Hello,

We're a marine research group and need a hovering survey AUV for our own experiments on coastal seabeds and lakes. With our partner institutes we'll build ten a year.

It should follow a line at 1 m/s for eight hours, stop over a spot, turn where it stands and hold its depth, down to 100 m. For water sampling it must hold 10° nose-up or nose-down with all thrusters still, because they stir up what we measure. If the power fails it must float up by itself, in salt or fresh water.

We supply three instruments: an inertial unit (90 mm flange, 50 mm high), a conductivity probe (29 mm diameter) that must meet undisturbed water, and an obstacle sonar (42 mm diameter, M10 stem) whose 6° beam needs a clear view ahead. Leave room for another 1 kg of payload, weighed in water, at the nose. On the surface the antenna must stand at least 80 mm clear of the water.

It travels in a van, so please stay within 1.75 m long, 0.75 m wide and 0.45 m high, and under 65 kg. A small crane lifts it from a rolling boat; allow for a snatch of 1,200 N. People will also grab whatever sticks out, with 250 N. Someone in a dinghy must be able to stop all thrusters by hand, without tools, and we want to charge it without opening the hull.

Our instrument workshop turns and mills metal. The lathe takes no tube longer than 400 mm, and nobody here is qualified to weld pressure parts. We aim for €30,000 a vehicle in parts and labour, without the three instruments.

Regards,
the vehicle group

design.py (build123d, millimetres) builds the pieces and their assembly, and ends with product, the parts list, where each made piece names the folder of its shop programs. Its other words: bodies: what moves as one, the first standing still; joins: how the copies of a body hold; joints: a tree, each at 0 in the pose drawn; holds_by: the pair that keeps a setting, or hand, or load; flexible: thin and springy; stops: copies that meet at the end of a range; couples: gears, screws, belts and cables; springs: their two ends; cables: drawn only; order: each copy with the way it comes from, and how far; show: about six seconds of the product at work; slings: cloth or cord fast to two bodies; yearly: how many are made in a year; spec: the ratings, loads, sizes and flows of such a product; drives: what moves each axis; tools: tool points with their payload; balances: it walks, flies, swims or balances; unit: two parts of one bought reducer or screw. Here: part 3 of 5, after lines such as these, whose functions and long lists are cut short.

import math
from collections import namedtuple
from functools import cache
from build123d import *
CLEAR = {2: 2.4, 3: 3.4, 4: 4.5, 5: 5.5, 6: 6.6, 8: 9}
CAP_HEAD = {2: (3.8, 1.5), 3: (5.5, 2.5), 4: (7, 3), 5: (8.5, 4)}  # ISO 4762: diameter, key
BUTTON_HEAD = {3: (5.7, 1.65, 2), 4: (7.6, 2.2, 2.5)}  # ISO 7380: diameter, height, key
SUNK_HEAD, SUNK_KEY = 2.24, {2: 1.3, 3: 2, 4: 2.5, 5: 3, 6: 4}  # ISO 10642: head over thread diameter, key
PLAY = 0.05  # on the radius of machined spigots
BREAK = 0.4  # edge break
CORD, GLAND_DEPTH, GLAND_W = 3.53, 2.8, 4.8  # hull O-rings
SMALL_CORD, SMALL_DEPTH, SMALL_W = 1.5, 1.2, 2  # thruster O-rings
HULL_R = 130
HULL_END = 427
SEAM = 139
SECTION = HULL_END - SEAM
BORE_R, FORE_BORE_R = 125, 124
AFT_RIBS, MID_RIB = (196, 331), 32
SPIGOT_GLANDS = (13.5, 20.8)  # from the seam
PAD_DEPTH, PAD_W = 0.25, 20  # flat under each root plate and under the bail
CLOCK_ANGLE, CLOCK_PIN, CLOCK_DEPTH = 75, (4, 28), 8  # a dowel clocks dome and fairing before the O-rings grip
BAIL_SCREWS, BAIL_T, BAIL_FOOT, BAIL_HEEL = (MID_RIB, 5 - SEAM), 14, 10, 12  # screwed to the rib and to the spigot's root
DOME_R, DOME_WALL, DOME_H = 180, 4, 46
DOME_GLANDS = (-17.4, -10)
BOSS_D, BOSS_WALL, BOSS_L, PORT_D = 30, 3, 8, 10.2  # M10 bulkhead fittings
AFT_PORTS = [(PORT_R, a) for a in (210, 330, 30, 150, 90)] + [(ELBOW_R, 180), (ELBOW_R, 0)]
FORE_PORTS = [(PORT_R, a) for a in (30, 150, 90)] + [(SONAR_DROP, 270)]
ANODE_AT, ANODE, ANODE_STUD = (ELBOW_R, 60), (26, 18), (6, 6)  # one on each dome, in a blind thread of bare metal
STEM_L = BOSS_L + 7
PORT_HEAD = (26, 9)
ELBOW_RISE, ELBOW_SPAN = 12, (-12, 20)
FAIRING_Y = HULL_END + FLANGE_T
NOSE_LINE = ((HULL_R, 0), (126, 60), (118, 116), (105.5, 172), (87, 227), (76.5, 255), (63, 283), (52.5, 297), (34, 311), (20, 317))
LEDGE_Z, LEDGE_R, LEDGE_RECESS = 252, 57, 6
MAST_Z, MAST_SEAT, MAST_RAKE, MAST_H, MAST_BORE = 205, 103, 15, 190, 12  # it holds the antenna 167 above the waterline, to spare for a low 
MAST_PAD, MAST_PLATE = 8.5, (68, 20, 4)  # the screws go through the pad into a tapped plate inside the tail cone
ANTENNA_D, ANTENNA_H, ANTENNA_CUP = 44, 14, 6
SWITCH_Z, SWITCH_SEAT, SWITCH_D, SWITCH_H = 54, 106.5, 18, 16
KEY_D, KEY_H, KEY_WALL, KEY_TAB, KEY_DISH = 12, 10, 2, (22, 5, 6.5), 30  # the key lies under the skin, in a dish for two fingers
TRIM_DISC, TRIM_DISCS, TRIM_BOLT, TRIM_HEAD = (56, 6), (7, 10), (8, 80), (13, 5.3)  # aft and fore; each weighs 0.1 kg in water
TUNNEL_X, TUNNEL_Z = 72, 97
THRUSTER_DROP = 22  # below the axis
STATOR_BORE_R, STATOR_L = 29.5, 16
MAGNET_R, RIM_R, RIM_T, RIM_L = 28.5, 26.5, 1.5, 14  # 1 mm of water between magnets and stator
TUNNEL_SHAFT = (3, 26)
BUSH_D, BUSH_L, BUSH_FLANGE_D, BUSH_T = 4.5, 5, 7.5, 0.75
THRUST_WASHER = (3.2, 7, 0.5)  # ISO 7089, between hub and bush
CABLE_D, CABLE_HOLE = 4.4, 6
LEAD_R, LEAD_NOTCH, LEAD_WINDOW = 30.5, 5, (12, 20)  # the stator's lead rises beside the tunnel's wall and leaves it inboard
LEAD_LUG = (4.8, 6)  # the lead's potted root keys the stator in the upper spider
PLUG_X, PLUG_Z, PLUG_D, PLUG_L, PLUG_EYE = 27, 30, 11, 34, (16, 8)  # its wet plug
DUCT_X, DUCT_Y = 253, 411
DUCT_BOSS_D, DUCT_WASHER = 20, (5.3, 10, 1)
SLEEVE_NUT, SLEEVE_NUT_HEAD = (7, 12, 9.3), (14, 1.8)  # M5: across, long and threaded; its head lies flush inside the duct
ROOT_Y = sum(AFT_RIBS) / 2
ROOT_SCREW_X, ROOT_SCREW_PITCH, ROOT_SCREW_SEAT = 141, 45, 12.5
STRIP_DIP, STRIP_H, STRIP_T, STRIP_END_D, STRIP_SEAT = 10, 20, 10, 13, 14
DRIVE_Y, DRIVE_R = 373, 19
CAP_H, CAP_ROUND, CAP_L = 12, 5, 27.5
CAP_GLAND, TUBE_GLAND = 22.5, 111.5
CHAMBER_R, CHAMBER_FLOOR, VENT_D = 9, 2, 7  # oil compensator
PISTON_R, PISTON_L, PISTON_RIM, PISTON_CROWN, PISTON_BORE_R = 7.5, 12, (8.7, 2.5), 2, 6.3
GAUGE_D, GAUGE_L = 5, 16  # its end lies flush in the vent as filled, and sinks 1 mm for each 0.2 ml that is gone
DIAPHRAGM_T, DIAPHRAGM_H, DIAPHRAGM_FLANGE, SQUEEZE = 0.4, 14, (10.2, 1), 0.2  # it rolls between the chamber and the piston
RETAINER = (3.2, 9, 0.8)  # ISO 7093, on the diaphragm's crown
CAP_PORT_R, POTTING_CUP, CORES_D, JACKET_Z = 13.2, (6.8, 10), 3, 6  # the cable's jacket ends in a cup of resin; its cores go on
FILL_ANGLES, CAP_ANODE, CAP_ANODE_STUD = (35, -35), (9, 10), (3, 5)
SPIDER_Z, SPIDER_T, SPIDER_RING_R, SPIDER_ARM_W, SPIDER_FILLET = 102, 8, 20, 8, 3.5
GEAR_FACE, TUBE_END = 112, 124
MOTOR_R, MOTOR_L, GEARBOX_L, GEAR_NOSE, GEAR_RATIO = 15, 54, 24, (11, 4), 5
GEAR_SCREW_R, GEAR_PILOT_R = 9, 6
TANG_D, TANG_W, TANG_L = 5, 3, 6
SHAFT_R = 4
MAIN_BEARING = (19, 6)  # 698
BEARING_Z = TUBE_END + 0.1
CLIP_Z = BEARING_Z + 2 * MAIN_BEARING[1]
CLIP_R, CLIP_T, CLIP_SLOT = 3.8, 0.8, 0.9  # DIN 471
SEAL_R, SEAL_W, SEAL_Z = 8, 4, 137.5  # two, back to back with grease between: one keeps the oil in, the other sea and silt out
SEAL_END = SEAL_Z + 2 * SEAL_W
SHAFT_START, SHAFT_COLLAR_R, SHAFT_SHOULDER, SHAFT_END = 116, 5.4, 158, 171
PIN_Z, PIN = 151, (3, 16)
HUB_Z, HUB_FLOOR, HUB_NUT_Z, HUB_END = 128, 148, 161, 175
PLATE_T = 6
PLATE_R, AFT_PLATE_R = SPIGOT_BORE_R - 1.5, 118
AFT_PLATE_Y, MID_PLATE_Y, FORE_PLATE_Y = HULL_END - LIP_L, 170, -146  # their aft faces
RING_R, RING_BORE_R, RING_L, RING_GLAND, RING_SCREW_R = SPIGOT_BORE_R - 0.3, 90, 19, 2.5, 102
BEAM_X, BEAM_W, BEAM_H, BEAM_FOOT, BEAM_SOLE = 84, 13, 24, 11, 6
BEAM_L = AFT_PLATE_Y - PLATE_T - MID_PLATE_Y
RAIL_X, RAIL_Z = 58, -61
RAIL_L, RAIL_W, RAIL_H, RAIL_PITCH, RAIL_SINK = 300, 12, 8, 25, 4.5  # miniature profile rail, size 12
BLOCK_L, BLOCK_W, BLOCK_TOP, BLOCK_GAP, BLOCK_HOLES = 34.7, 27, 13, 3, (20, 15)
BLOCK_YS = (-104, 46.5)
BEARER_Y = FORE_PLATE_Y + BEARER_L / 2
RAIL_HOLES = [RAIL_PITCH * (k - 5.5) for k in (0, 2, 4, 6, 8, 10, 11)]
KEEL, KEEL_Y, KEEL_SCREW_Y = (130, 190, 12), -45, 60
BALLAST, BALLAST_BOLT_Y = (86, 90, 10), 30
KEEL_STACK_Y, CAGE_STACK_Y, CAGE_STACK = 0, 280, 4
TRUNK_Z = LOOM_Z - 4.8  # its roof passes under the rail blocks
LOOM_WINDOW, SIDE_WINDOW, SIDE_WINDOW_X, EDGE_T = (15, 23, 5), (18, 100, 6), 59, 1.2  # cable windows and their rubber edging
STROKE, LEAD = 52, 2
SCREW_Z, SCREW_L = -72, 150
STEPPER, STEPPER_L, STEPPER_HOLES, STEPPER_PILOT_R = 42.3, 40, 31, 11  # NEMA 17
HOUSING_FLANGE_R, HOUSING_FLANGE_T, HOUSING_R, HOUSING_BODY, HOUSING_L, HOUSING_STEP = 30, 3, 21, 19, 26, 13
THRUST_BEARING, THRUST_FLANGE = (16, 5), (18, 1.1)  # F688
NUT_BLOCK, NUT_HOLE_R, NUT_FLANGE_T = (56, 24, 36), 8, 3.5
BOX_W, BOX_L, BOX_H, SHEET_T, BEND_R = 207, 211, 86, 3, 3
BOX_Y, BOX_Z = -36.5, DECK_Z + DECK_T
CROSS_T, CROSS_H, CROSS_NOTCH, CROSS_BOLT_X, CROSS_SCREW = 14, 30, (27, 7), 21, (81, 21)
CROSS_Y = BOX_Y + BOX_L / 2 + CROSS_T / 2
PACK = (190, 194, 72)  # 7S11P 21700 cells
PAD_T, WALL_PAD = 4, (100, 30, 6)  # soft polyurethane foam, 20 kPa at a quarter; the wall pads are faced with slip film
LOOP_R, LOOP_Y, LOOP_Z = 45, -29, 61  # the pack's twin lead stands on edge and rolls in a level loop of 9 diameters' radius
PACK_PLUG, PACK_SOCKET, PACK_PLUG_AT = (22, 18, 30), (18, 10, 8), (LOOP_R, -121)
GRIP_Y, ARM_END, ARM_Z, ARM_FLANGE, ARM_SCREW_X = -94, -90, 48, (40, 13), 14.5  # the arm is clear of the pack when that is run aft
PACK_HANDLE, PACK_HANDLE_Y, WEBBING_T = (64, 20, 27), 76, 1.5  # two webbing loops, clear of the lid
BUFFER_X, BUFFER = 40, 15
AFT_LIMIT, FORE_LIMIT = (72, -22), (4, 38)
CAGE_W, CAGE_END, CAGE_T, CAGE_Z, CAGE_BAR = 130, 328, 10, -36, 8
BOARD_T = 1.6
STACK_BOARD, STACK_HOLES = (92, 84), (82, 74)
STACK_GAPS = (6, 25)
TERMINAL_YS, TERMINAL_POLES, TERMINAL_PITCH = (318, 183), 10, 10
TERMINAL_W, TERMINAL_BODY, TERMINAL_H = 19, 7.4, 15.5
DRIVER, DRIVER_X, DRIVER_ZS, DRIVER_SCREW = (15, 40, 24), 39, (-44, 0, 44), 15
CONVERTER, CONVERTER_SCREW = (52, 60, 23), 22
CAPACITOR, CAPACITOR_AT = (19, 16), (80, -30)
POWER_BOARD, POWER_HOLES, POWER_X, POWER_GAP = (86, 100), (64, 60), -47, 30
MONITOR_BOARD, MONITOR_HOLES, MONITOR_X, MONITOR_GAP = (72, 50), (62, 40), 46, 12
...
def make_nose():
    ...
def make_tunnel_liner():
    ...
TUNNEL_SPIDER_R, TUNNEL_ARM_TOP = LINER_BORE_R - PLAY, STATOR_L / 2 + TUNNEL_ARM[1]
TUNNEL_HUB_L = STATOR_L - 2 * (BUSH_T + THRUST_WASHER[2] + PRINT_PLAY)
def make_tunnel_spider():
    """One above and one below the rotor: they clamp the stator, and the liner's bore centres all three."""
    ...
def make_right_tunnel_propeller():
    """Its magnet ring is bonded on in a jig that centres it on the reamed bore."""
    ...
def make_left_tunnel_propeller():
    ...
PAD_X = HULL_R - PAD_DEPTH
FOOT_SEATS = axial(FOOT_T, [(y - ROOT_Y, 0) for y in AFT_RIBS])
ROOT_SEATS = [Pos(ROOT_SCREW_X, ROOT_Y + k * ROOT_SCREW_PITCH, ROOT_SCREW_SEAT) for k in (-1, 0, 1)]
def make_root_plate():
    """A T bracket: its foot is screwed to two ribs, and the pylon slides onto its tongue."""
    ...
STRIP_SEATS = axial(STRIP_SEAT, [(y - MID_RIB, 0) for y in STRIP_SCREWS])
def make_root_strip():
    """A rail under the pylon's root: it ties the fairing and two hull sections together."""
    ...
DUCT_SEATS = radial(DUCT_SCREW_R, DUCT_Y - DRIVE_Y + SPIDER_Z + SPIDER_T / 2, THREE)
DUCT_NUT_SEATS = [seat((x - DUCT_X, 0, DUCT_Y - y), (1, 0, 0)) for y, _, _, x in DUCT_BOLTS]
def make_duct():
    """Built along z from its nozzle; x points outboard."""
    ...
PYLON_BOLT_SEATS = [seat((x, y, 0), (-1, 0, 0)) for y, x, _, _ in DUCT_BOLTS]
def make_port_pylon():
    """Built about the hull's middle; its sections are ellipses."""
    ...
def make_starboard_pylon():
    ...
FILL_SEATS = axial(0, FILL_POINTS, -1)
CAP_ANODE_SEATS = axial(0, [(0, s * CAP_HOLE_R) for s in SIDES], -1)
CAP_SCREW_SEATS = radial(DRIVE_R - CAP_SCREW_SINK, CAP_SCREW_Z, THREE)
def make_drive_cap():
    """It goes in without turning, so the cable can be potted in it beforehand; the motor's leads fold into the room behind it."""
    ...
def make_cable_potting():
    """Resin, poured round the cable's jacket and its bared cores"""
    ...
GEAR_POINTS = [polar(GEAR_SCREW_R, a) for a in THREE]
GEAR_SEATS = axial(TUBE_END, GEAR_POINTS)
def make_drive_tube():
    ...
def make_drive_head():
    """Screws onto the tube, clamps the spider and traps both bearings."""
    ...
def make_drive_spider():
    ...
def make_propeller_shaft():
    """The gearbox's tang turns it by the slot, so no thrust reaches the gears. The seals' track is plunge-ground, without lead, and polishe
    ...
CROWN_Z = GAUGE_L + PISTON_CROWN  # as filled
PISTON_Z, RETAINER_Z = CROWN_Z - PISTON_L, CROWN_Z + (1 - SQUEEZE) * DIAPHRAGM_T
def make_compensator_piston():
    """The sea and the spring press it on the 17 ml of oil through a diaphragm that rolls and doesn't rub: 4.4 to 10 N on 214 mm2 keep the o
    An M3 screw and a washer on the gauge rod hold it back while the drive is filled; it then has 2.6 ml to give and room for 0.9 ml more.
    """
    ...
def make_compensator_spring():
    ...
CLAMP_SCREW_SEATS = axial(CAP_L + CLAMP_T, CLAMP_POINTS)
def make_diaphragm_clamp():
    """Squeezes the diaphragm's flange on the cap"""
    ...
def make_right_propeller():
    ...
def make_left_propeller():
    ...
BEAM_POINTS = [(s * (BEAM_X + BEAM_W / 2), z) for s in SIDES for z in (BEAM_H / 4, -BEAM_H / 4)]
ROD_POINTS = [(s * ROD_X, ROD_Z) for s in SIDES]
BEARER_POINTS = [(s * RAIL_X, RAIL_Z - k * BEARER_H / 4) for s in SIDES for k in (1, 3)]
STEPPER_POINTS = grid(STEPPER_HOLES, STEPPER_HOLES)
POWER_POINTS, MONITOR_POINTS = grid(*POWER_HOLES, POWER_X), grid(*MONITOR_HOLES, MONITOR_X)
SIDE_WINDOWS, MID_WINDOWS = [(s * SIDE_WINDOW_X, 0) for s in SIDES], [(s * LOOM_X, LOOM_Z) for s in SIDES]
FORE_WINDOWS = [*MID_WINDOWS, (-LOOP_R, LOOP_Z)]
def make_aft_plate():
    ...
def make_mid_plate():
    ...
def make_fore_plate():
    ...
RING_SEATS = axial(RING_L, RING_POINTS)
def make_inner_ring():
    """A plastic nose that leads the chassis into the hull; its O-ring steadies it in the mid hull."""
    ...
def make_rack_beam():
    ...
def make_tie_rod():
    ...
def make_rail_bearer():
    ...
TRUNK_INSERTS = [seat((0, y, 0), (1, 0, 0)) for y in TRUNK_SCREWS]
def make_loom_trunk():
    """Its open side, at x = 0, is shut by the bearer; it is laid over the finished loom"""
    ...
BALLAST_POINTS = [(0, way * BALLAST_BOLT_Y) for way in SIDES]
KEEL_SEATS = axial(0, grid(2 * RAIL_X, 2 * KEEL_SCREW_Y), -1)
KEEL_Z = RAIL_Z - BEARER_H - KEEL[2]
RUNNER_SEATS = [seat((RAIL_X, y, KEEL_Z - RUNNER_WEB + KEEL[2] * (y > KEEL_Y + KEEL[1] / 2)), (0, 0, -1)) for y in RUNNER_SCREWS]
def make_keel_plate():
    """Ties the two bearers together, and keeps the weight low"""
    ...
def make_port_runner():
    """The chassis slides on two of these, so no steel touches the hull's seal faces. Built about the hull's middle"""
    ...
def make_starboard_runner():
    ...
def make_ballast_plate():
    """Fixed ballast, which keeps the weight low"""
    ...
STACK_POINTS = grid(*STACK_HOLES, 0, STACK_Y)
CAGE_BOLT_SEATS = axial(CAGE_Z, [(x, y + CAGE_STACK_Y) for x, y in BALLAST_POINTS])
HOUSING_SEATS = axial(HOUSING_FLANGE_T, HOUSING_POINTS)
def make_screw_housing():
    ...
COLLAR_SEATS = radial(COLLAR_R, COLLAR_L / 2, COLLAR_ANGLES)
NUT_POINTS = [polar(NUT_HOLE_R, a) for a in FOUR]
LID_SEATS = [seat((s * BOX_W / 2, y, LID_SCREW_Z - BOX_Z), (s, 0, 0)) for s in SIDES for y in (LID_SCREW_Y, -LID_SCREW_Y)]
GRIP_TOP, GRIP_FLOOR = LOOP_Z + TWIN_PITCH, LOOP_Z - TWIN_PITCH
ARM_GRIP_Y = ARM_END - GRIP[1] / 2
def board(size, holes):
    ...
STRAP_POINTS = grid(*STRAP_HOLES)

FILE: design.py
SEAT_R = FORE_BORE_R - 0.2  # a line of elastic glue, which lets the hull shrink at depth
SEAT_H = SEAT_R + SEAT_Z
RECESS_D = GYRO_FLANGE[0] + 2 * PLAY
SEAT_HOLES = [tapped(axial(0, STRAP_POINTS), 4, 9.2), plain(axial(-SEAT_RECESS, [(DOWEL_X, 0)]), DOWEL[0], 7, ream=True, blind=True)]
SEAT_PIN_POINTS = [(0, s * SEAT_PIN_Y) for s in SIDES]
SEAT_PIN_SOCKETS = plain(axial(-SEAT_H, SEAT_PIN_POINTS, -1), DOWEL[0], DOWEL[1] - SEAT_PIN_DEPTH + 1, ream=True, blind=True)
STRAP_HOLES_CUT = clearance(axial(STRAP[2], STRAP_POINTS), 4, STRAP[2])


def seat_outline():
    with BuildSketch() as outline:
        Rectangle(*SEAT)
        Rectangle(*SEAT_LUG)
        fillet(outline.vertices().filter_by(lambda v: abs(abs(v.X) - SEAT_LUG[0] / 2) + abs(abs(v.Y) - SEAT[1] / 2) < 0.01), SEAT_FILLET)
    return outline.sketch


def make_instrument_seat():
    """A saddle, dowelled and bonded in the fore hull's bilge; the recess and a third dowel align the inertial unit."""
    with BuildPart() as saddle:
        extrude(seat_outline(), amount=-SEAT_H - 1)
        chamfer(saddle.edges().filter_by(Axis.Y).group_by(Axis.Z)[-1].filter_by(lambda e: e.length > SEAT[1] - 1), SEAT_CHAMFER)
        with Locations((0, 0, -SEAT_Z)):
            Cylinder(SEAT_R, 2 * SEAT_LUG[1], rotation=(90, 0, 0), mode=Mode.INTERSECT)
        Cylinder(RECESS_D / 2, SEAT_RECESS, align=DOWN, mode=Mode.SUBTRACT)
        drill(*SEAT_HOLES, SEAT_PIN_SOCKETS)
    return saddle.part


def make_instrument_strap():
    with BuildPart() as strap:
        with BuildSketch():
            RectangleRounded(*STRAP[:2], 1)
        extrude(amount=STRAP[2])
        drill(STRAP_HOLES_CUT)
    return strap.part


STRAP_PAD_T = 2.5


def make_strap_pad():
    with BuildPart() as rubber:
        with BuildSketch():
            RectangleRounded(30, 40, 4)
        extrude(amount=STRAP_PAD_T)
    return rubber.part


BRACKET_SEATS = axial(0, BRACKET_POINTS, -1)
CLAMP_L = 20
CLAMP_SEATS = radial(PROBE_R + CLAMP_L, BRACKET_T / 2, (0, 180))
BRACKET_HOLES = [clearance(BRACKET_SEATS, 4, BRACKET_T), plain(radial(BRACKET_R, BRACKET_T / 2, (0, 180)), CLEAR[6], BRACKET_R - PROBE_R - CLAMP_L - 2, blind=True),
                 tapped(below(CLAMP_SEATS, -2), 6, PROBE_R + CLAMP_L + 2.5 - SLEEVE_R, blind=False),
                 tapped(axial(BRACKET_T, PAYLOAD_POINTS), PAYLOAD_THREAD, BRACKET_T, blind=False)]


def make_probe_bracket():
    with BuildPart() as bracket:
        with BuildSketch():
            Circle(BRACKET_R)
            Rectangle(2 * BRACKET_R + 2, BRACKET_W, mode=Mode.INTERSECT)
            Circle(SLEEVE_R + PLAY, mode=Mode.SUBTRACT)
        extrude(amount=BRACKET_T)
        drill(*BRACKET_HOLES)
    return bracket.part


SLEEVE_L = NOSE_LINE[-1][1] - LEDGE_Z + BRACKET_T
SLEEVE_OUTER, SLEEVE_INNER = eased(SLEEVE_R, 0, SLEEVE_L, 1), eased(PROBE_R + 0.1, 0, SLEEVE_L, -BREAK)
SLEEVE_HOLES = plain(radial(SLEEVE_R, BRACKET_T / 2, (0, 180)), 6.2, SLEEVE_R - PROBE_R + 1)


def make_probe_sleeve():
    with BuildPart() as sleeve:
        revolve(section(SLEEVE_OUTER, SLEEVE_INNER), Axis.Z)
        drill(SLEEVE_HOLES)
    return sleeve.part


# ================================================================ standard parts
def socket(z, key, depth):
    with BuildSketch(Plane.XY.offset(z)) as hexagon:
        RegularPolygon(key / 2, 6, major_radius=False)
    extrude(hexagon.sketch, amount=-depth, mode=Mode.SUBTRACT)


def shank(m, length):
    return [(0.4 * m, -length), (m / 2, 0.1 * m - length)]


@cache
def make_cap_screw(m, length):
    d, key = CAP_HEAD[m]
    with BuildPart() as screw:
        revolve(section([*shank(m, length), (m / 2, 0), (d / 2, 0), (d / 2, 0.9 * m), (0.45 * d, m)]), Axis.Z)
        socket(m, key, 0.55 * m)
    return screw.part


@cache
def make_sunk_screw(m, length):
    r = SUNK_HEAD * m / 2
    with BuildPart() as screw:
        revolve(section([*shank(m, length), (m / 2, m / 2 - r), (r, 0)]), Axis.Z)
        socket(0, SUNK_KEY[m], 0.44 * m)
    return screw.part


@cache
def make_button_screw(m, length):
    d, h, key = BUTTON_HEAD[m]
    with BuildPart() as screw:
        revolve(section([*shank(m, length), (m / 2, 0), (d / 2, 0), (d / 2, 0.15 * h), (0.65 * key, h, -0.6 * d)]), Axis.Z)
        socket(h, key, 0.6 * h)
    return screw.part


@cache
def make_set_screw(m, length):
    with BuildPart() as screw:
        revolve(section([*shank(m, length), (m / 2, 0)]), Axis.Z)
        socket(0, m / 2, 0.39 * m)
    return screw.part


@cache
def make_tapping_screw(length):
    with BuildPart() as screw:
        revolve(section([(0.3, -length), (1.45, 2.3 - length), (1.45, 0), (2.75, 0), (2.75, 1.4), (1.8, 2.4)]), Axis.Z)
        with Locations((0, 0, 2.4)):
            Box(2.8, 0.7, 1.3, align=DOWN, mode=Mode.SUBTRACT)
            Box(0.7, 2.8, 1.3, align=DOWN, mode=Mode.SUBTRACT)
    return screw.part


@cache
def make_nut(m, flats, height, crown=0):
    with BuildPart() as nut:
        with BuildSketch():
            RegularPolygon(flats / 2, 6, major_radius=False)
        extrude(amount=height)
        if crown:
            Cylinder(0.47 * flats, height + crown, align=UP)
        Hole(m / 2)
    return nut.part


def make_hex_bolt(m, length, flats, height):
    with BuildPart() as bolt:
        with BuildSketch():
            RegularPolygon(flats / 2, 6, major_radius=False)
        extrude(amount=height)
        revolve(section([*shank(m, length), (m / 2, 0)]), Axis.Z)
    return bolt.part


@cache
def make_ring(bore, outside, z0, z1):
    with BuildPart() as ring:
        revolve(section([(outside / 2, z0), (outside / 2, z1)], [(bore / 2, z0), (bore / 2, z1)]), Axis.Z)
    return ring.part


@cache
def make_o_ring(bore, cord):
    with BuildPart() as ring:
        Torus((bore + cord) / 2, cord / 2)
    return ring.part


@cache
def make_round(*outer):
    with BuildPart() as piece:
        revolve(section(outer), Axis.Z)
    return piece.part


def make_dowel(d, length):
    return make_round(*eased(d / 2, 0, length, d / 10))


@cache
def make_standoff(m, length):
    with BuildPart() as post:
        with BuildSketch():
            RegularPolygon({3: 5.5, 4: 7}[m] / 2, 6, major_radius=False)
        extrude(amount=length)
        Cylinder(m / 2, 2 * m, align=DOWN)
        with Locations((0, 0, length)):
            Hole(m / 2, min(2 * m + 1, length - 1))
    return post.part


def make_circlip():
    with BuildPart() as clip:
        with BuildSketch():
            with Locations((0, 0.3)):
                Circle(CLIP_R + 1.2)
            with Locations((0, -CLIP_R - 1)):
                Rectangle(6.6, 2.7)
            Circle(CLIP_R, mode=Mode.SUBTRACT)
            Rectangle(1.8, 4 * CLIP_R, align=(Align.CENTER, Align.MAX), mode=Mode.SUBTRACT)
            with Locations((2.1, -5.1), (-2.1, -5.1)):
                Circle(0.6, mode=Mode.SUBTRACT)
        extrude(amount=CLIP_T)
    return clip.part


def make_diaphragm():
    """As filled: its fold hangs toward the sea, between the chamber's wall and the piston."""
    (rim, thick), t, hole = DIAPHRAGM_FLANGE, DIAPHRAGM_T, RETAINER[0] / 2
    fold, r = (CAP_L + CROWN_Z - DIAPHRAGM_H) / 2, (CHAMBER_R - PISTON_R) / 2
    with BuildPart() as rubber:
        with BuildSketch(Plane.XZ):
            with BuildLine():
                Polyline((CHAMBER_R, fold), (CHAMBER_R, CAP_L), (rim, CAP_L), (rim, CAP_L + thick), (CHAMBER_R - t, CAP_L + thick), (CHAMBER_R - t, fold))
                ThreePointArc((CHAMBER_R - t, fold), (PISTON_R + r, fold - r + t), (PISTON_R + t, fold))
                Polyline((PISTON_R + t, fold), (PISTON_R + t, CROWN_Z + t), (hole, CROWN_Z + t), (hole, CROWN_Z), (PISTON_R, CROWN_Z), (PISTON_R, fold))
                ThreePointArc((PISTON_R, fold), (PISTON_R + r, fold - r), (CHAMBER_R, fold))
            make_face()
        revolve(axis=Axis.Z)
    return rubber.part


def make_sleeve_nut():
    """Its head bears on z = 0."""
    (head, thick), (d, length, deep) = SLEEVE_NUT_HEAD, SLEEVE_NUT
    with BuildPart() as nut:
        revolve(section([(d / 2 - 0.3, -length), (d / 2, 0.3 - length), (d / 2, 0), (head / 2, 0), (head / 2, thick - 1), (head / 2 - 1, thick, -1)],
                        [(2.5, -length), (2.5, deep - length), (0, deep - length), (0, thick)]), Axis.Z)
        socket(thick, 4, 3.5)
    return nut.part


@cache
def make_edging(w, h, r):
    """A rubber channel that lines a plate's window."""
    with BuildPart() as edging:
        with BuildSketch(Plane.XY.offset(-EDGE_T)):
            RectangleRounded(w + 2 * EDGE_T, h + 2 * EDGE_T, r + EDGE_T)
            RectangleRounded(w - 2 * EDGE_T, h - 2 * EDGE_T, r - EDGE_T, mode=Mode.SUBTRACT)
        extrude(amount=PLATE_T + 2 * EDGE_T)
        with BuildSketch():
            Rectangle(2 * w, 2 * h)
            RectangleRounded(w, h, r, mode=Mode.SUBTRACT)
        extrude(amount=PLATE_T, mode=Mode.SUBTRACT)
    return edging.part


def make_shaft_seal():
    """Its open side lies at z = 0."""
    with BuildPart() as seal:
        with BuildSketch(Plane.XZ):
            Polygon((SEAL_R, 0), (SEAL_R, SEAL_W), (SHAFT_R + 0.8, SEAL_W), (SHAFT_R + 0.8, 3), (SHAFT_R, 1.3), (SHAFT_R + 0.8, 0.4), (SHAFT_R + 2, 0.4), (SHAFT_R + 2, 2.8), (SEAL_R - 1.2, 2.8), (SEAL_R - 1.2, 0), align=None)
        revolve(axis=Axis.Z)
    return seal.part


def make_flanged_outer_ring():
    """Its flange seats on z = 0."""
    (d, w), (flange, t) = THRUST_BEARING, THRUST_FLANGE
    with BuildPart() as ring:
        revolve(section([(d / 2, t - w), (d / 2, 0), (flange / 2, 0), (flange / 2, t)], [(6.8, t - w), (5.4, t - w + 0.3), (5.4, t - 0.3), (6.8, t)]), Axis.Z)
    return ring.part

def make_main_outer_ring():
    d, w = MAIN_BEARING
    with BuildPart() as ring:
        revolve(section([(d / 2, 0), (d / 2, w)], [(8, 0), (8, 0.3), (5.85, 0.3), (5.85, w - 0.3), (8, w - 0.3), (8, w)]), Axis.Z)
    return ring.part


def make_bush():
    r = TUNNEL_SHAFT[0] / 2 + 0.03
    with BuildPart() as bush:
        revolve(section([(BUSH_D / 2 - 0.3, BUSH_T - BUSH_L), (BUSH_D / 2, BUSH_T - BUSH_L + 0.5), (BUSH_D / 2, 0), (BUSH_FLANGE_D / 2, 0), (BUSH_FLANGE_D / 2, BUSH_T)], [(r, BUSH_T - BUSH_L), (r, BUSH_T)]), Axis.Z)
    return bush.part


# ================================================================ motors and guides, as sold
MOTOR_Z = GEAR_FACE - GEARBOX_L - MOTOR_L
GEAR_Z = GEAR_FACE - GEARBOX_L
SUN_END = GEAR_Z + 10


def make_main_motor():
    """The stator and the gearbox's case."""
    nose_r, shoulder = GEAR_NOSE[0], GEAR_FACE - GEAR_NOSE[1]
    with BuildPart() as case:
        revolve(section([*eased(MOTOR_R, MOTOR_Z, GEAR_Z), *eased(MOTOR_R, GEAR_Z, shoulder)[1:], (nose_r, shoulder), (nose_r, GEAR_FACE), (GEAR_PILOT_R - 0.02, GEAR_FACE), (GEAR_PILOT_R - 0.02, GEAR_FACE + 2)],
                        [(0, MOTOR_Z), (0, MOTOR_Z + 2), (2.03, MOTOR_Z + 2), (2.03, MOTOR_Z + 7), (7.5, MOTOR_Z + 7), (7.5, GEAR_Z - 5), (2.03, GEAR_Z - 5), (2.03, GEAR_Z),
                         (12, GEAR_Z), (12, GEAR_FACE - 7), (TANG_D / 2 + 0.03, GEAR_FACE - 7), (TANG_D / 2 + 0.03, GEAR_FACE + 2)]), Axis.Z)
        drill(plain(axial(GEAR_FACE, GEAR_POINTS), 2, 5))
    return case.part


def make_main_rotor():
    return make_round((2, MOTOR_Z + 2.1), (2, MOTOR_Z + 7.1), (7, MOTOR_Z + 7.1), (7, GEAR_Z - 5.1), (2, GEAR_Z - 5.1), (2, SUN_END))


def make_gearbox_output():
    end = SHAFT_START + TANG_L - 0.5
    with BuildPart() as carrier:
        revolve(section([(11.5, GEAR_Z + 0.1), (11.5, GEAR_FACE - 7.1), (TANG_D / 2, GEAR_FACE - 7.1), (TANG_D / 2, end)], [(2.3, GEAR_Z + 0.1), (2.3, SUN_END + 0.3), (0, SUN_END + 0.3), (0, end)]), Axis.Z)
        with Locations(*[(0, s * (TANG_W / 2 + 1), SHAFT_START - 0.5) for s in SIDES]):
            Box(TANG_D, 2, TANG_L + 1, align=UP, mode=Mode.SUBTRACT)
    return carrier.part


def make_tunnel_stator():
    with BuildPart() as stator:
        Cylinder(TUNNEL_SPIDER_R, STATOR_L)
        Hole(STATOR_BORE_R)
        with Locations((LEAD_R, 0, STATOR_L / 2)):
            Cylinder(LEAD_LUG[0] / 2, LEAD_LUG[1], align=UP)
    return stator.part


def make_stepper():
    with BuildPart() as motor:
        Box(STEPPER, STEPPER, STEPPER_L, align=DOWN)
        chamfer(motor.edges().filter_by(Axis.Z), 4.5)
        Cylinder(STEPPER_PILOT_R, 2, align=UP)
        with Locations((STEPPER / 2, 0, 5.5 - STEPPER_L)):
            Box(8, 16, 6)  # the leads' socket
        drill(plain(axial(2, [(0, 0)]), 2 * SHAFT_R + 0.1, 9), plain(axial(0, STEPPER_POINTS), 3, 4.5))
    return motor.part


def make_lead_screw():
    return make_round((SHAFT_R, -6.9), (SHAFT_R, SCREW_L - 0.8), (SHAFT_R - 0.8, SCREW_L))


def make_lead_nut():
    """Its flange seats on z = 0."""
    with BuildPart() as nut:
        revolve(section([(5.1, -10), (5.1, 0), (11, 0), (11, NUT_FLANGE_T), (5.1, NUT_FLANGE_T), (5.1, 5)], [(SHAFT_R + PLAY, -10), (SHAFT_R + PLAY, 5)]), Axis.Z)
        drill(plain(axial(NUT_FLANGE_T, NUT_POINTS), 3.5, NUT_FLANGE_T), above=0)
    return nut.part


def rail_section(play=0):
    w, waist = RAIL_W / 2 + play, RAIL_W / 2 - 1 + play
    with BuildSketch(Plane.XZ) as profile:
        Polygon((0, 0), (w, 0), (w, 3.6), (waist, 4.6), (waist, 5.4), (w, 6.4), (w, RAIL_H + play), (0, RAIL_H + play), align=None)
        mirror(about=Plane.YZ)
    return profile.sketch


def make_rail():
    with BuildPart() as rail:
        extrude(rail_section(), amount=RAIL_L / 2, both=True)
        with Locations((0, 0, RAIL_H)):
            with GridLocations(1, RAIL_PITCH, 1, RAIL_L // RAIL_PITCH):
                CounterBoreHole(1.75, 3, RAIL_SINK)
    return rail.part


def make_rail_block():
    with BuildPart() as block:
        with Locations((0, 0, BLOCK_GAP)):
            Box(BLOCK_W, BLOCK_L - 13, BLOCK_TOP - BLOCK_GAP, align=UP)
            Box(BLOCK_W - 1, BLOCK_L, BLOCK_TOP - BLOCK_GAP - 0.5, align=UP)
        extrude(rail_section(0.05), amount=BLOCK_L, both=True, mode=Mode.SUBTRACT)
        drill(plain(axial(BLOCK_TOP, grid(*BLOCK_HOLES)), 3, 3.5))
    return block.part


def make_buffer():
    return make_round((2, -PLATE_T), (2, 0), (BUFFER / 2, 0), (BUFFER / 2, BUFFER - 1), (BUFFER / 2 - 1, BUFFER))


# ================================================================ electrics and instruments, as sold
def plug_nose():
    with BuildPart() as nose:
        Box(*PACK_SOCKET, align=DOWN)
        chamfer(nose.edges().filter_by(Axis.Z).group_by(Axis.X)[0], 3)  # its key
    return nose.part


def make_battery_pack():
    span, width, height = PACK_HANDLE
    with BuildPart() as pack:
        Box(*PACK, align=UP)
        fillet(pack.edges(), 3)
        with BuildSketch(*[Plane((0, s * PACK_HANDLE_Y, PACK[2]), (1, 0, 0), (0, -1, 0)) for s in SIDES]):  # its two webbing handles
            RectangleRounded(span, 2 * height, 12)
            RectangleRounded(span - 2 * WEBBING_T, 2 * (height - WEBBING_T), 12 - WEBBING_T, mode=Mode.SUBTRACT)
            Rectangle(span, height, align=(Align.CENTER, Align.MIN), mode=Mode.INTERSECT)
        extrude(amount=width / 2, both=True)
        with Locations((PACK_PLUG_AT[0], PACK_PLUG_AT[1] - BOX_Y, PACK[2])):
            add(plug_nose(), mode=Mode.SUBTRACT)
    return pack.part


def make_battery_plug():
    with BuildPart() as case:
        Box(*PACK_PLUG, align=UP)
        fillet(case.edges().filter_by(Axis.Z), 2)
        add(plug_nose())
    return case.part


def module(size, points):
    """A potted module with M3 inserts in its base."""
    with BuildPart() as case:
        Box(*size, align=UP)
        chamfer(case.edges().group_by(Axis.Z)[-1], 1)
        drill(plain(axial(0, points, -1), 3, 6))
    return case.part


def make_motor_driver():
    return module(DRIVER, [(0, k * DRIVER_SCREW) for k in SIDES])


def make_converter():
    return module(CONVERTER, [(0, k * CONVERTER_SCREW) for k in SIDES])


def make_capacitor():
    with BuildPart() as can:
        revolve(section(eased(CAPACITOR[0] / 2, 0, CAPACITOR[1], 0.8)), Axis.Z)
        drill(plain(axial(0, [(0, 0)], -1), 3, 6))
    return can.part


def make_terminal_strip():
    with BuildPart() as strip:
        Box(TERMINAL_POLES * TERMINAL_PITCH - 3, 5.6, 2.5, align=UP)
        with GridLocations(TERMINAL_PITCH, 1, TERMINAL_POLES, 1):
            Box(TERMINAL_PITCH - 1, TERMINAL_W, TERMINAL_BODY, align=UP)
        with GridLocations(TERMINAL_PITCH, 9.6, TERMINAL_POLES, 2):
            Cylinder(3.45, TERMINAL_H, align=UP)
            with Locations((0, 0, TERMINAL_H)):
                Cylinder(2.6, 1.5, align=DOWN, mode=Mode.SUBTRACT)
        with GridLocations(TERMINAL_PITCH * (TERMINAL_POLES - 2), 1, 2, 1):
            Hole(1.6)
    return strip.part


def make_computer():
    with BuildPart() as computer:
        add(board(STACK_BOARD, STACK_HOLES))
        with Locations((-34, 0, BOARD_T), (-40, 3, BOARD_T)):  # the stacking bus
            Box(5, 58, 4, align=UP)
        Box(44, 44, 6, align=DOWN)  # the processor's heat spreader
    return computer.part


def make_fuse_holder():
    w, length, h = FUSE_HOLDER
    with BuildPart() as holder:
        Box(w, length, 4, align=UP)
        with GridLocations(w - 9, 1, 2, 1):
            Box(9, 16, h, align=UP)
        drill(clearance(axial(4, [(0, k * FUSE_SCREW) for k in SIDES]), 3, 4))
    return holder.part


def make_fuse():
    with BuildPart() as fuse:
        Box(FUSE_HOLDER[0] - 18, 12, 13, align=UP)
    return fuse.part


def make_leak_probe():
    with BuildPart() as probe:
        Box(*LEAK_PROBE, align=UP)
    return probe.part


def make_gyro():
    with BuildPart() as unit:
        revolve(section([*eased(GYRO_FLANGE[0] / 2, 0, GYRO_FLANGE[1]), (GYRO[0] / 2, GYRO_FLANGE[1]), (GYRO[0] / 2, GYRO[1] - 1), (GYRO[0] / 2 - 1, GYRO[1])]), Axis.Z)
        drill(plain(axial(0, [(DOWEL_X, 0)], -1), DOWEL[0] + 0.04, 5))
    return unit.part


def fitting(head, stem=STEM_L, bore=0, flats=0):
    """An M10 bulkhead fitting with a face O-ring; it seats on z = 0."""
    with BuildPart() as piece:
        revolve(section([(4.4, -stem), (5, 0.6 - stem), (5, 0), *head]), Axis.Z)
        if flats:
            with Locations(*[(0, s * (flats / 2 + 5), 3) for s in SIDES]):
                Box(30, 10, 30, align=UP, mode=Mode.SUBTRACT)
        if bore:  # the cable is potted between these two cups
            drill(plain(axial(head[-1][1], [(0, 0)]) + axial(-stem, [(0, 0)], -1), bore, 4))
    return piece.part


def make_penetrator():
    return fitting(eased(PORT_HEAD[0] / 2, 0, PORT_HEAD[1], 1), bore=CABLE_D + 0.4, flats=22)


def make_vacuum_port():
    return fitting([(11, 0), (11, 7), (8, 7), (8, 17), (8.7, 17), (8.7, 26), (7.7, 27)], DOME_WALL + 8, flats=19)


def make_depth_sensor():
    return fitting([(11, 0), (11, 8), (9, 10)], DOME_WALL + 8, flats=19)


def make_charging_port():
    return fitting([(12, 0), (12, 8), (9, 8), (9, 14), (11, 14), (11, 34), (6, 42)])


def make_anode(size, stud):
    """A zinc button on a stainless stud, with two flats."""
    (d, height), (m, length) = size, stud
    with BuildPart() as anode:
        revolve(section([*shank(m, length), (m / 2, 0), *eased(d / 2, 0, height, d / 13)]), Axis.Z)
        with Locations(*[(0, s * (round(0.85 * d) + d) / 2, height / 3) for s in SIDES]):
            Box(d, d, height, align=UP, mode=Mode.SUBTRACT)
    return anode.part


def make_elbow():
    """A right-angle wet connector with a ribbed boot, which points along x."""
    x0, x1 = ELBOW_SPAN
    boot = [p for k in range(3) for p in eased(14, x0 + k * 11, x0 + k * 11 + 9, 2)] + [(5, x1)]
    with BuildPart() as elbow:
        with Locations(seat((0, 0, ELBOW_RISE), (1, 0, 0))):
            add(make_round(*boot))
        Box(80, 80, 80, align=UP, mode=Mode.INTERSECT)
        add(fitting([(11, 0), (11, ELBOW_RISE)]))
    return elbow.part


def make_sonar():
    with BuildPart() as sonar:
        add(fitting([(13, 0), (13, SONAR_NECK), (SONAR_COLLAR_R - 1, SONAR_NECK), (SONAR_COLLAR_R - 1, SONAR_COLLAR[0]), (SONAR_R, SONAR_COLLAR[0]), (SONAR_R, SONAR_L - 2), (SONAR_R - 2, SONAR_L)]))
        with Locations(*radial(SONAR_R - 3, SONAR_PLUG_Z, (90,))):  # its oil plug
            Cylinder(8, 4.5, align=UP)
        with BuildSketch(*radial(SONAR_R + 1.5, SONAR_PLUG_Z, (90,))):
            RegularPolygon(3, 6, major_radius=False)
        extrude(amount=-3.5, mode=Mode.SUBTRACT)
        with PolarLocations(SONAR_COLLAR_R, 6):  # spanner notches
            with Locations((0, 0, SONAR_COLLAR[0] - 9)):
                Box(5, 9, 9, align=UP, mode=Mode.SUBTRACT)
    return sonar.part


def make_sonar_collar():
    z0, z1 = SONAR_COLLAR
    with BuildPart() as collar:
        revolve(section([(SONAR_COLLAR_R, z0), (SONAR_COLLAR_R, z1 - 5), (SONAR_R + 1, z1)], [(SONAR_R, z0), (SONAR_R, z1)]), Axis.Z)
        drill(plain(radial(SONAR_COLLAR_R, COLLAR_LOCK[0], COLLAR_LOCK[1:]), 4, 2))
    return collar.part


def make_probe():
    with BuildPart() as probe:
        revolve(section([(5.5, PROBE_Z), (5.5, PROBE_Z + 22), (PROBE_R, PROBE_Z + 34), (PROBE_R, PROBE_END - 1), (PROBE_R - 1, PROBE_END)]), Axis.Z)
        with Locations((0, 0, PROBE_END)):  # the conductivity cell's guard
            Cylinder(PROBE_R - 5, 9, align=DOWN, mode=Mode.SUBTRACT)
            Cylinder(5, 9, align=DOWN)
            Box(3 * PROBE_R, 6, 4, align=DOWN, mode=Mode.SUBTRACT)
    return probe.part


# ================================================================ where everything sits
def on(frames, places):
    return [f * p for f in frames for p in places]


def at(z):
    return [Pos(0, 0, z)]


FLIP = Rot(180, 0, 0)
HULLS = [aft(SEAM), fore(-SEAM)]
DOMES = [aft(HULL_END), fore(-HULL_END)]
FAIRINGS = [aft(FAIRING_Y), fore(-FAIRING_Y)]
TAIL, NOSE = FAIRINGS[:1], FAIRINGS[1:]
AFT_BOSSES, FORE_BOSSES = on(DOMES[:1], port_seats(AFT_PORTS)), on(DOMES[1:], port_seats(FORE_PORTS))
APEXES = on(DOMES, at(APEX_OUT))
WELL, MAST = on(TAIL, [WELL_AT]), on(TAIL, [MAST_AT])
PORT_NUTS = on(AFT_BOSSES + FORE_BOSSES + WELL, [Pos(0, 0, -BOSS_L) * FLIP]) + on(DOMES, [Pos(0, 0, APEX_IN) * FLIP])
JOINT_SCREWS, FLANGE_SCREWS, SKIRT_SCREWS = on(HULLS, JOINT_SEATS), on(DOMES, FLANGE_SEATS), on(FAIRINGS, SKIRT_SEATS)
CONE_SCREWS = on(TAIL, TAIL_SEATS), on(NOSE, NOSE_SEATS)
TRIM_STACKS = on(FAIRINGS, [TRIM_AT])
BAIL = [aft(0) * Location(Plane((BAIL_T / 2, HULL_R - PAD_DEPTH, 0), (0, 0, 1), (-1, 0, 0)))]

TUNNEL_Y = FAIRING_Y + TUNNEL_Z
TUNNELS = [CENTRE * Pos(s * TUNNEL_X, end * TUNNEL_Y, -THRUSTER_DROP) for end in SIDES for s in SIDES]  # aft pair, fore pair
TUNNEL_SPIDERS = on(TUNNELS, [Pos(), FLIP])
STATORS = [p * Rot(0, 0, 180 * (p.position.X > 0)) for p in TUNNELS]  # each lead is inboard
TUNNEL_SCREWS = on(FAIRINGS, TUNNEL_SEATS)

DRIVES = [fore(DRIVE_Y, DUCT_X), fore(DRIVE_Y, -DUCT_X) * Rot(0, 0, 180)]
DUCTS = on(DRIVES, at(DRIVE_Y - DUCT_Y))
CAP_ANODES = [drive * place for drive, place in zip(DRIVES, CAP_ANODE_SEATS)]
MAIN_BEARINGS = on(DRIVES, at(BEARING_Z) + at(BEARING_Z + MAIN_BEARING[1]))
PYLONS = [CENTRE, CENTRE * Rot(0, 180, 0)]
ROOT_PLATES = on(PYLONS, [Location(Plane((PAD_X, ROOT_Y, 0), (0, 1, 0), (1, 0, 0)))])
STRIPS = [CENTRE * Location(Plane((s * x, MID_RIB, z), (0, 1, 0), (s * x, 0, z))) for s in SIDES for x, z in [polar(HULL_R, -STRIP_DIP)]]
ROOT_SCREWS = [CENTRE * Pos(s * ROOT_SCREW_X - ROOT_SCREW_X, 0, 0) * p for s in SIDES for p in ROOT_SEATS]
DUCT_BOLT_PLACES = [on(PYLONS, [p]) for p in below(PYLON_BOLT_SEATS, -DUCT_WASHER[2])]

AFT_PLATE, MID_PLATE, FORE_PLATE = [fore(AFT_PLATE_Y)], [fore(MID_PLATE_Y)], [fore(FORE_PLATE_Y)]
RING = on(FORE_PLATE, at(PLATE_T))
BEARERS = [CENTRE * Pos(s * RAIL_X, BEARER_Y, RAIL_Z) for s in SIDES]
TRUNKS = [CENTRE * Pos(0, BEARER_Y, TRUNK_Z) * Rot(0, 0, turn) * Pos(RAIL_X - RAIL_W / 2, 0, 0) for turn in (0, 180)]
TRUNK_SCREW_PLACES = on(TRUNKS, below(TRUNK_INSERTS, -RAIL_W))
RUNNER_SCREW_PLACES = on([CENTRE, CENTRE * Pos(-2 * RAIL_X, 0, 0)], RUNNER_SEATS)
BEAM_SCREWS = on(MID_PLATE, axial(PLATE_T, BEAM_POINTS)) + on(AFT_PLATE, axial(0, BEAM_POINTS, -1))
ROD_SCREWS, ROD_END_SCREWS = on(AFT_PLATE, axial(0, ROD_POINTS, -1)), on(FORE_PLATE, axial(PLATE_T, ROD_POINTS))
RACK_SCREWS = on(AFT_PLATE, axial(PLATE_T, RACK_POINTS))
CAGE_STACK_ZS = [CAGE_Z - CAGE_T - (k + 1) * BALLAST[2] for k in range(CAGE_STACK)]
KEEL_BOLTS = on([CENTRE * Pos(0, KEEL_STACK_Y, 0)], axial(KEEL_Z + KEEL[2], BALLAST_POINTS))
BALLAST_NUTS = on([CENTRE * Pos(0, KEEL_STACK_Y, KEEL_Z - BALLAST[2]), CENTRE * Pos(0, CAGE_STACK_Y, CAGE_STACK_ZS[-1])], axial(0, BALLAST_POINTS, -1))

STEPPER_AT = fore(MID_PLATE_Y, 0, SCREW_Z)
HOUSING = [STEPPER_AT * Pos(0, 0, PLATE_T)]
THRUST_BEARINGS = on(HOUSING, [Pos(0, 0, HOUSING_STEP) * FLIP, Pos(0, 0, HOUSING_L)])
COLLARS = on(THRUST_BEARINGS, at(THRUST_FLANGE[1]))
COLLAR_SCREWS = on(COLLARS, COLLAR_SEATS)
NUT_BLOCK_AT = fore(CROSS_Y + CROSS_T / 2, 0, SCREW_Z)
BOX = [CENTRE * Pos(0, BOX_Y, BOX_Z)]
CROSS = [CENTRE * Pos(0, CROSS_Y, BOX_Z)]
WALL_PADS = on(BOX, [Location(Plane((x * (BOX_W / 2 - SHEET_T), y * (BOX_L / 2 - SHEET_T), 10 + WALL_PAD[1] / 2), (y, x, 0), (-x, -y, 0))) for x, y in ((1, 0), (-1, 0), (0, 1), (0, -1))])
LID_SCREWS = on(BOX, LID_SEATS)
LEAD_CAPS = [CENTRE * Pos(LOOP_R, GRIP_Y, GRIP_TOP), CENTRE * Pos(-LOOP_R, ARM_GRIP_Y, GRIP_TOP)]
LIMIT_GAP = 1
LIMITS = [fore(CROSS_Y + CROSS_T / 2 + STROKE + LIMIT_GAP, *AFT_LIMIT) * FLIP, fore(BOX_Y - BOX_L / 2 - LIMIT_GAP, *FORE_LIMIT)]

STACK = [CENTRE * p for p in axial(CAGE_Z, STACK_POINTS)]
CONTROL_Z = CAGE_Z + STACK_GAPS[0]
COMPUTER_Z = CONTROL_Z + BOARD_T + STACK_GAPS[1]
RING_Y = FORE_PLATE_Y - PLATE_T
POWER_POSTS, MONITOR_POSTS = on(RING, axial(0, POWER_POINTS)), on(RING, axial(0, MONITOR_POINTS))
BOARD_SCREWS = on(STACK, at(COMPUTER_Z + BOARD_T - CAGE_Z)) + on(POWER_POSTS, at(POWER_GAP + BOARD_T)) + on(MONITOR_POSTS, at(MONITOR_GAP + BOARD_T))
BILGE_Z = -math.sqrt(FORE_BORE_R**2 - (LEAK_PROBE[0] / 2) ** 2)
AFT_LEAK_Z, MID_LEAK_Z = (LEAK_PROBE[0] / 2 + 0.3 - r for r in (AFT_PLATE_R, PLATE_R))
LEAK_PROBES = [CENTRE * Pos(0, FORE_LEAK_Y, BILGE_Z), fore(AFT_PLATE_Y - PLATE_T, 0, AFT_LEAK_Z) * Rot(0, 0, 90), aft(FORE_PLATE_Y, 0, MID_LEAK_Z) * Rot(0, 0, 90)]

SADDLE = [CENTRE * Pos(0, SEAT_Y, SEAT_Z)]
STRAP_POSTS = on(SADDLE, axial(0, STRAP_POINTS))
BRACKET = on(NOSE, at(LEDGE_Z - BRACKET_T))

if __name__ == "__main__":
    assembly = Compound(children=[
        HULLS[0] * make_aft_hull(),  # Aft hull-1
        aft(0) * make_mid_hull(),  # Mid hull-1
        HULLS[1] * make_fore_hull(),  # Fore hull-1
        DOMES[0] * make_aft_dome(),  # Aft dome-1
        DOMES[1] * make_fore_dome(),  # Fore dome-1
        *on(on(HULLS, axial(SECTION - CLOCK_DEPTH, [CLOCK_POINT])), [make_dowel(*CLOCK_PIN)]),  # Clocking dowel
        BAIL[0] * make_lifting_bail(),  # Lifting bail-1
        *on(on(BAIL, BAIL_SEATS), [make_cap_screw(5, 16)]),  # Bail screw
        *[p * make_o_ring(244, CORD) for z in SPIGOT_GLANDS for p in on(HULLS, at(z + GLAND_W / 2))],  # Hull O-ring
        *[p * make_o_ring(233, CORD) for z in DOME_GLANDS for p in on(DOMES, at(z + GLAND_W / 2))],  # Dome O-ring
        *on(JOINT_SCREWS, [make_sunk_screw(4, 8)]),  # Joint screw
        *on(FLANGE_SCREWS, [make_sunk_screw(4, 12)]),  # Flange screw
        *on(AFT_BOSSES[:5] + FORE_BOSSES[:3], [make_penetrator()]),  # Penetrator
        WELL[0] * make_charging_port(),  # Charging port-1
        *on([p * Rot(0, 0, a) for p, (_, a) in zip(AFT_BOSSES[5:], AFT_PORTS[5:])], [make_elbow()]),  # Elbow connector
        APEXES[0] * make_vacuum_port(),  # Vacuum port-1
        APEXES[1] * make_depth_sensor(),  # Depth sensor-1
        *on(on(DOMES, port_seats([ANODE_AT])), [make_anode(ANODE, ANODE_STUD)]),  # Anode
        FORE_BOSSES[3] * make_sonar(),  # Sonar-1
        FORE_BOSSES[3] * make_sonar_collar(),  # Sonar collar-1
        *on(PORT_NUTS, [make_nut(10, 16, 5)]),  # Port nut

        TAIL[0] * make_aft_fairing(),  # Aft fairing-1
        TAIL[0] * make_tail_cone(),  # Tail cone-1
        TAIL[0] * make_tail_tip(),  # Tail tip-1
        NOSE[0] * make_fore_fairing(),  # Fore fairing-1
        NOSE[0] * make_nose(),  # Nose-1
        *on(SKIRT_SCREWS, [make_sunk_screw(4, 16)]),  # Skirt screw
        *on(CONE_SCREWS[0] + CONE_SCREWS[1], [make_sunk_screw(4, 14)]),  # Cone screw
        *on(on(TAIL, TAIL_INSERTS + STRIP_INSERTS) + on(NOSE, NOSE_INSERTS + axial(LEDGE_Z, BRACKET_POINTS, -1)), [make_ring(4, 5, -6, 0)]),  # Fairing insert
        MAST[0] * make_antenna_mast(),  # Antenna mast-1
        MAST[0] * Pos(0, 0, -MAST_PAD) * make_mast_plate(),  # Mast plate-1
        *on(on(MAST, MAST_SEATS), [make_sunk_screw(4, 25)]),  # Mast screw
        MAST[0] * Pos(0, 0, MAST_H) * make_round(*eased(ANTENNA_D / 2, 0, ANTENNA_H, 1)),  # Antenna-1
        TAIL[0] * SWITCH_AT * FLIP * make_round(*eased(SWITCH_D / 2, 0, SWITCH_H, 1)),  # Magnetic switch-1
        TAIL[0] * SWITCH_AT * make_round((KEY_D / 2, 0), (KEY_D / 2, KEY_H)),  # Key magnet-1
        TAIL[0] * KEY_AT * make_key_grip(),  # Key grip-1
        *on(on(TRIM_STACKS, [Pos(0, 0, TRIM_HEAD_Z) * FLIP]), [make_hex_bolt(*TRIM_BOLT, *TRIM_HEAD)]),  # Trim bolt
        *on([p * Pos(0, 0, k * TRIM_DISC[1]) for p, count in zip(TRIM_STACKS, TRIM_DISCS) for k in range(count)], [make_trim_weight()]),  # Trim weight
        *on([p * Pos(0, 0, count * TRIM_DISC[1]) for p, count in zip(TRIM_STACKS, TRIM_DISCS)], [make_nut(TRIM_BOLT[0], TRIM_HEAD[0], 6.8, 2.4)]),  # Trim nut
        BRACKET[0] * make_probe_bracket(),  # Probe bracket-1
        BRACKET[0] * make_probe_sleeve(),  # Probe sleeve-1
        NOSE[0] * make_probe(),  # Probe-1
        *on(on(BRACKET, CLAMP_SEATS), [make_set_screw(6, CLAMP_L)]),  # Probe screw
        *on(on(BRACKET, BRACKET_SEATS), [make_cap_screw(4, 20)]),  # Bracket screw

        *on(TUNNELS, [make_tunnel_liner()]),  # Tunnel liner
        *on(STATORS, [make_tunnel_stator()]),  # Tunnel stator
        *on(TUNNELS, [make_ring(2 * (RIM_R + 0.1), 2 * MAGNET_R, -RIM_L / 2, RIM_L / 2)]),  # Tunnel rotor
        *on(TUNNELS[::3], [make_right_tunnel_propeller()]),  # Right tunnel propeller
        *on(TUNNELS[1:3], [make_left_tunnel_propeller()]),  # Left tunnel propeller
        *on(on(TUNNELS, at(-TUNNEL_SHAFT[1] / 2)), [make_dowel(*TUNNEL_SHAFT)]),  # Tunnel shaft
        *on(on(TUNNEL_SPIDERS, at(TUNNEL_HUB_L / 2)), [make_ring(*THRUST_WASHER[:2], 0, THRUST_WASHER[2])]),  # Thrust washer
        *on(TUNNEL_SPIDERS, [make_tunnel_spider()]),  # Tunnel spider
        *on(on(TUNNEL_SPIDERS, [Pos(0, 0, STATOR_L / 2) * FLIP]), [make_bush()]),  # Tunnel bush
        *on(TUNNEL_SCREWS, [make_tapping_screw(13)]),  # Tunnel screw
        *on(on(FAIRINGS, PLUG_SEATS), [make_round(*eased(PLUG_D / 2, 0, PLUG_L, 2))]),  # Tunnel plug

        *on(ROOT_PLATES, [make_root_plate()]),  # Root plate
        *on(on(ROOT_PLATES, FOOT_SEATS), [make_sunk_screw(5, 12)]),  # Foot screw
        *on(STRIPS, [make_root_strip()]),  # Root strip
        *on(on(STRIPS, STRIP_SEATS), [make_cap_screw(4, 20)]),  # Strip screw
        CENTRE * make_port_pylon(),  # Port pylon-1
        CENTRE * make_starboard_pylon(),  # Starboard pylon-1
        *on(ROOT_SCREWS, [make_sunk_screw(5, 20)]),  # Root screw
        *on(DUCTS, [make_duct()]),  # Duct
        *on(on(DUCTS, DUCT_NUT_SEATS), [make_sleeve_nut()]),  # Duct nut
        *on(on(PYLONS, PYLON_BOLT_SEATS), [make_ring(*DUCT_WASHER[:2], 0, DUCT_WASHER[2])]),  # Duct washer
        *on(DUCT_BOLT_PLACES[0], [make_cap_screw(5, 25)]),  # Long duct bolt
        *on(DUCT_BOLT_PLACES[1], [make_cap_screw(5, 20)]),  # Short duct bolt
        *on(on(DUCTS, DUCT_SEATS), [make_sunk_screw(4, 16)]),  # Spider screw

        *on(DRIVES, [make_drive_cap()]),  # Drive cap
        *on(DRIVES, [make_drive_tube()]),  # Drive tube
        *on(DRIVES, [make_drive_head()]),  # Drive head
        *on(on(DRIVES, at(SPIDER_Z)), [make_drive_spider()]),  # Drive spider
        *on(on(DRIVES, at(TUBE_GLAND + SMALL_W / 2)), [make_o_ring(31.5, SMALL_CORD)]),  # Drive O-ring
        *on(on(DRIVES, at(CAP_GLAND + SMALL_W / 2)), [make_o_ring(29.5, SMALL_CORD)]),  # Cap O-ring
        *on(on(DRIVES, CAP_SCREW_SEATS), [make_sunk_screw(3, 6)]),  # Drive cap screw
        *on(on(DRIVES, [Pos(-CAP_PORT_R, 0, 0)]), [make_cable_potting()]),  # Cable potting
        *on(CAP_ANODES, [make_anode(CAP_ANODE, CAP_ANODE_STUD)]),  # Drive anode
        *on(on(DRIVES, FILL_SEATS), [make_sunk_screw(3, 8)]),  # Filler screw
        *on(on(DRIVES, at(PISTON_Z)), [make_compensator_piston()]),  # Compensator piston
        *on(DRIVES, [make_ring(3, GAUGE_D, 0, GAUGE_L)]),  # Gauge rod
        *on(DRIVES, [make_diaphragm()]),  # Diaphragm
        *on(on(DRIVES, at(RETAINER_Z)), [make_ring(*RETAINER[:2], 0, RETAINER[2])]),  # Diaphragm washer
        *on(on(DRIVES, at(RETAINER_Z + RETAINER[2])), [make_button_screw(3, 8)]),  # Diaphragm screw
        *on(on(DRIVES, at(CHAMBER_FLOOR)), [make_compensator_spring()]),  # Compensator spring
        *on(DRIVES, [make_diaphragm_clamp()]),  # Diaphragm clamp
        *on(on(DRIVES, CLAMP_SCREW_SEATS), [make_cap_screw(2, 6)]),  # Clamp screw
        *on(DRIVES, [make_main_motor()]),  # Main motor
        *on(DRIVES, [make_main_rotor()]),  # Main rotor
        *on(DRIVES, [make_gearbox_output()]),  # Gearbox output
        *on(on(DRIVES, GEAR_SEATS), [make_sunk_screw(2, 16)]),  # Gearbox screw
        *on(DRIVES, [make_propeller_shaft()]),  # Propeller shaft
        *on(MAIN_BEARINGS, [make_ring(2 * SHAFT_R, 11.6, 0, MAIN_BEARING[1])]),  # Main bearing inner
        *on(MAIN_BEARINGS, [make_main_outer_ring()]),  # Main bearing outer
        *on(on(DRIVES, at(CLIP_Z)), [make_circlip()]),  # Circlip
        *on(on(DRIVES, [Pos(0, 0, SEAL_END) * FLIP, Pos(0, 0, SEAL_Z)]), [make_shaft_seal()]),  # Shaft seal
        *on(on(DRIVES, radial(-PIN[1] / 2, PIN_Z, (0,))), [make_dowel(*PIN)]),  # Drive pin
        DRIVES[0] * make_right_propeller(),  # Right propeller-1
        DRIVES[1] * make_left_propeller(),  # Left propeller-1
        *on(on(DRIVES, at(HUB_NUT_Z)), [make_ring(6.4, 12, 0, 1.6)]),  # Propeller washer
        *on(on(DRIVES, at(HUB_NUT_Z + 1.6)), [make_nut(6, 10, 5.2, 1.8)]),  # Propeller nut

        AFT_PLATE[0] * make_aft_plate(),  # Aft plate-1
        MID_PLATE[0] * make_mid_plate(),  # Mid plate-1
        FORE_PLATE[0] * make_fore_plate(),  # Fore plate-1
        *on(on(MID_PLATE, axial(0, MID_WINDOWS)) + on(FORE_PLATE, axial(0, FORE_WINDOWS)), [make_edging(*LOOM_WINDOW)]),  # Short edging
        *on(on(AFT_PLATE, axial(0, SIDE_WINDOWS)), [make_edging(*SIDE_WINDOW)]),  # Long edging
        RING[0] * make_inner_ring(),  # Inner ring-1
        RING[0] * Pos(0, 0, RING_GLAND + GLAND_W / 2) * make_o_ring(224, CORD),  # Ring O-ring-1
        *on(on(RING, RING_SEATS), [make_sunk_screw(4, 25)]),  # Ring screw
        *on(on(PYLONS, [Pos(BEAM_X, MID_PLATE_Y + BEAM_L / 2, -BEAM_H / 2)]), [make_rack_beam()]),  # Rack beam
        *on([aft(FORE_PLATE_Y, x, z) for x, z in ROD_POINTS], [make_tie_rod()]),  # Tie rod
        *on(BEARERS, [make_rail_bearer()]),  # Rail bearer
        *on(BEAM_SCREWS + on(MID_PLATE, axial(0, BEARER_POINTS, -1)) + RACK_SCREWS, [make_cap_screw(4, 16)]),  # Chassis screw
        *on(on(FORE_PLATE, axial(PLATE_T, BEARER_POINTS)), [make_sunk_screw(4, 16)]),  # Bearer screw
        *on(ROD_SCREWS, [make_cap_screw(5, 16)]),  # Aft rod screw
        *on(ROD_END_SCREWS, [make_sunk_screw(5, 16)]),  # Fore rod screw
        *on(BEARERS, [make_rail()]),  # Rail
        *on([CENTRE * Pos(s * RAIL_X, y, RAIL_Z) for s in SIDES for y in BLOCK_YS], [make_rail_block()]),  # Rail block
        *on(on(BEARERS, axial(RAIL_H - RAIL_SINK, [(0, y) for y in RAIL_HOLES])), [make_cap_screw(3, 10)]),  # Rail screw
        *on(TRUNKS, [make_loom_trunk()]),  # Loom trunk
        *on(on(TRUNKS, TRUNK_INSERTS), [make_ring(3, 4, -6, 0)]),  # Trunk insert
        *on(TRUNK_SCREW_PLACES, [make_cap_screw(3, 16)]),  # Trunk screw
        CENTRE * Pos(0, KEEL_Y, KEEL_Z) * make_keel_plate(),  # Keel plate-1
        *on(on([CENTRE * Pos(0, KEEL_Y, KEEL_Z)], KEEL_SEATS), [make_sunk_screw(4, 20)]),  # Keel screw
        CENTRE * make_port_runner(),  # Port runner-1
        CENTRE * make_starboard_runner(),  # Starboard runner-1
        *on(RUNNER_SCREW_PLACES, [make_sunk_screw(3, 10)]),  # Runner screw
        *on([CENTRE * Pos(0, KEEL_STACK_Y, KEEL_Z - BALLAST[2])] + [CENTRE * Pos(0, CAGE_STACK_Y, z) for z in CAGE_STACK_ZS], [make_ballast_plate()]),  # Ballast plate
        *on(KEEL_BOLTS, [make_sunk_screw(6, 30)]),  # Keel bolt
        *on(on([CENTRE], CAGE_BOLT_SEATS), [make_sunk_screw(6, 20 + CAGE_STACK * BALLAST[2])]),  # Cage bolt
        *on(BALLAST_NUTS, [make_nut(6, 10, 5.2, 1.8)]),  # Ballast nut

        STEPPER_AT * make_stepper(),  # Stepper-1
        STEPPER_AT * make_lead_screw(),  # Lead screw-1
        NUT_BLOCK_AT * Pos(0, 0, NUT_BLOCK[1]) * make_lead_nut(),  # Lead nut-1
        *on(on([STEPPER_AT], axial(PLATE_T, STEPPER_POINTS)), [make_sunk_screw(3, 10)]),  # Stepper screw
        HOUSING[0] * make_screw_housing(),  # Screw housing-1
        *on(on(HOUSING, HOUSING_SEATS) + on([NUT_BLOCK_AT], axial(NUT_BLOCK[1] + NUT_FLANGE_T, NUT_POINTS)), [make_cap_screw(3, 8)]),  # Trim screw
        *on(THRUST_BEARINGS, [make_ring(2 * SHAFT_R, 10.6, THRUST_FLANGE[1] - THRUST_BEARING[1], THRUST_FLANGE[1])]),  # Thrust bearing inner
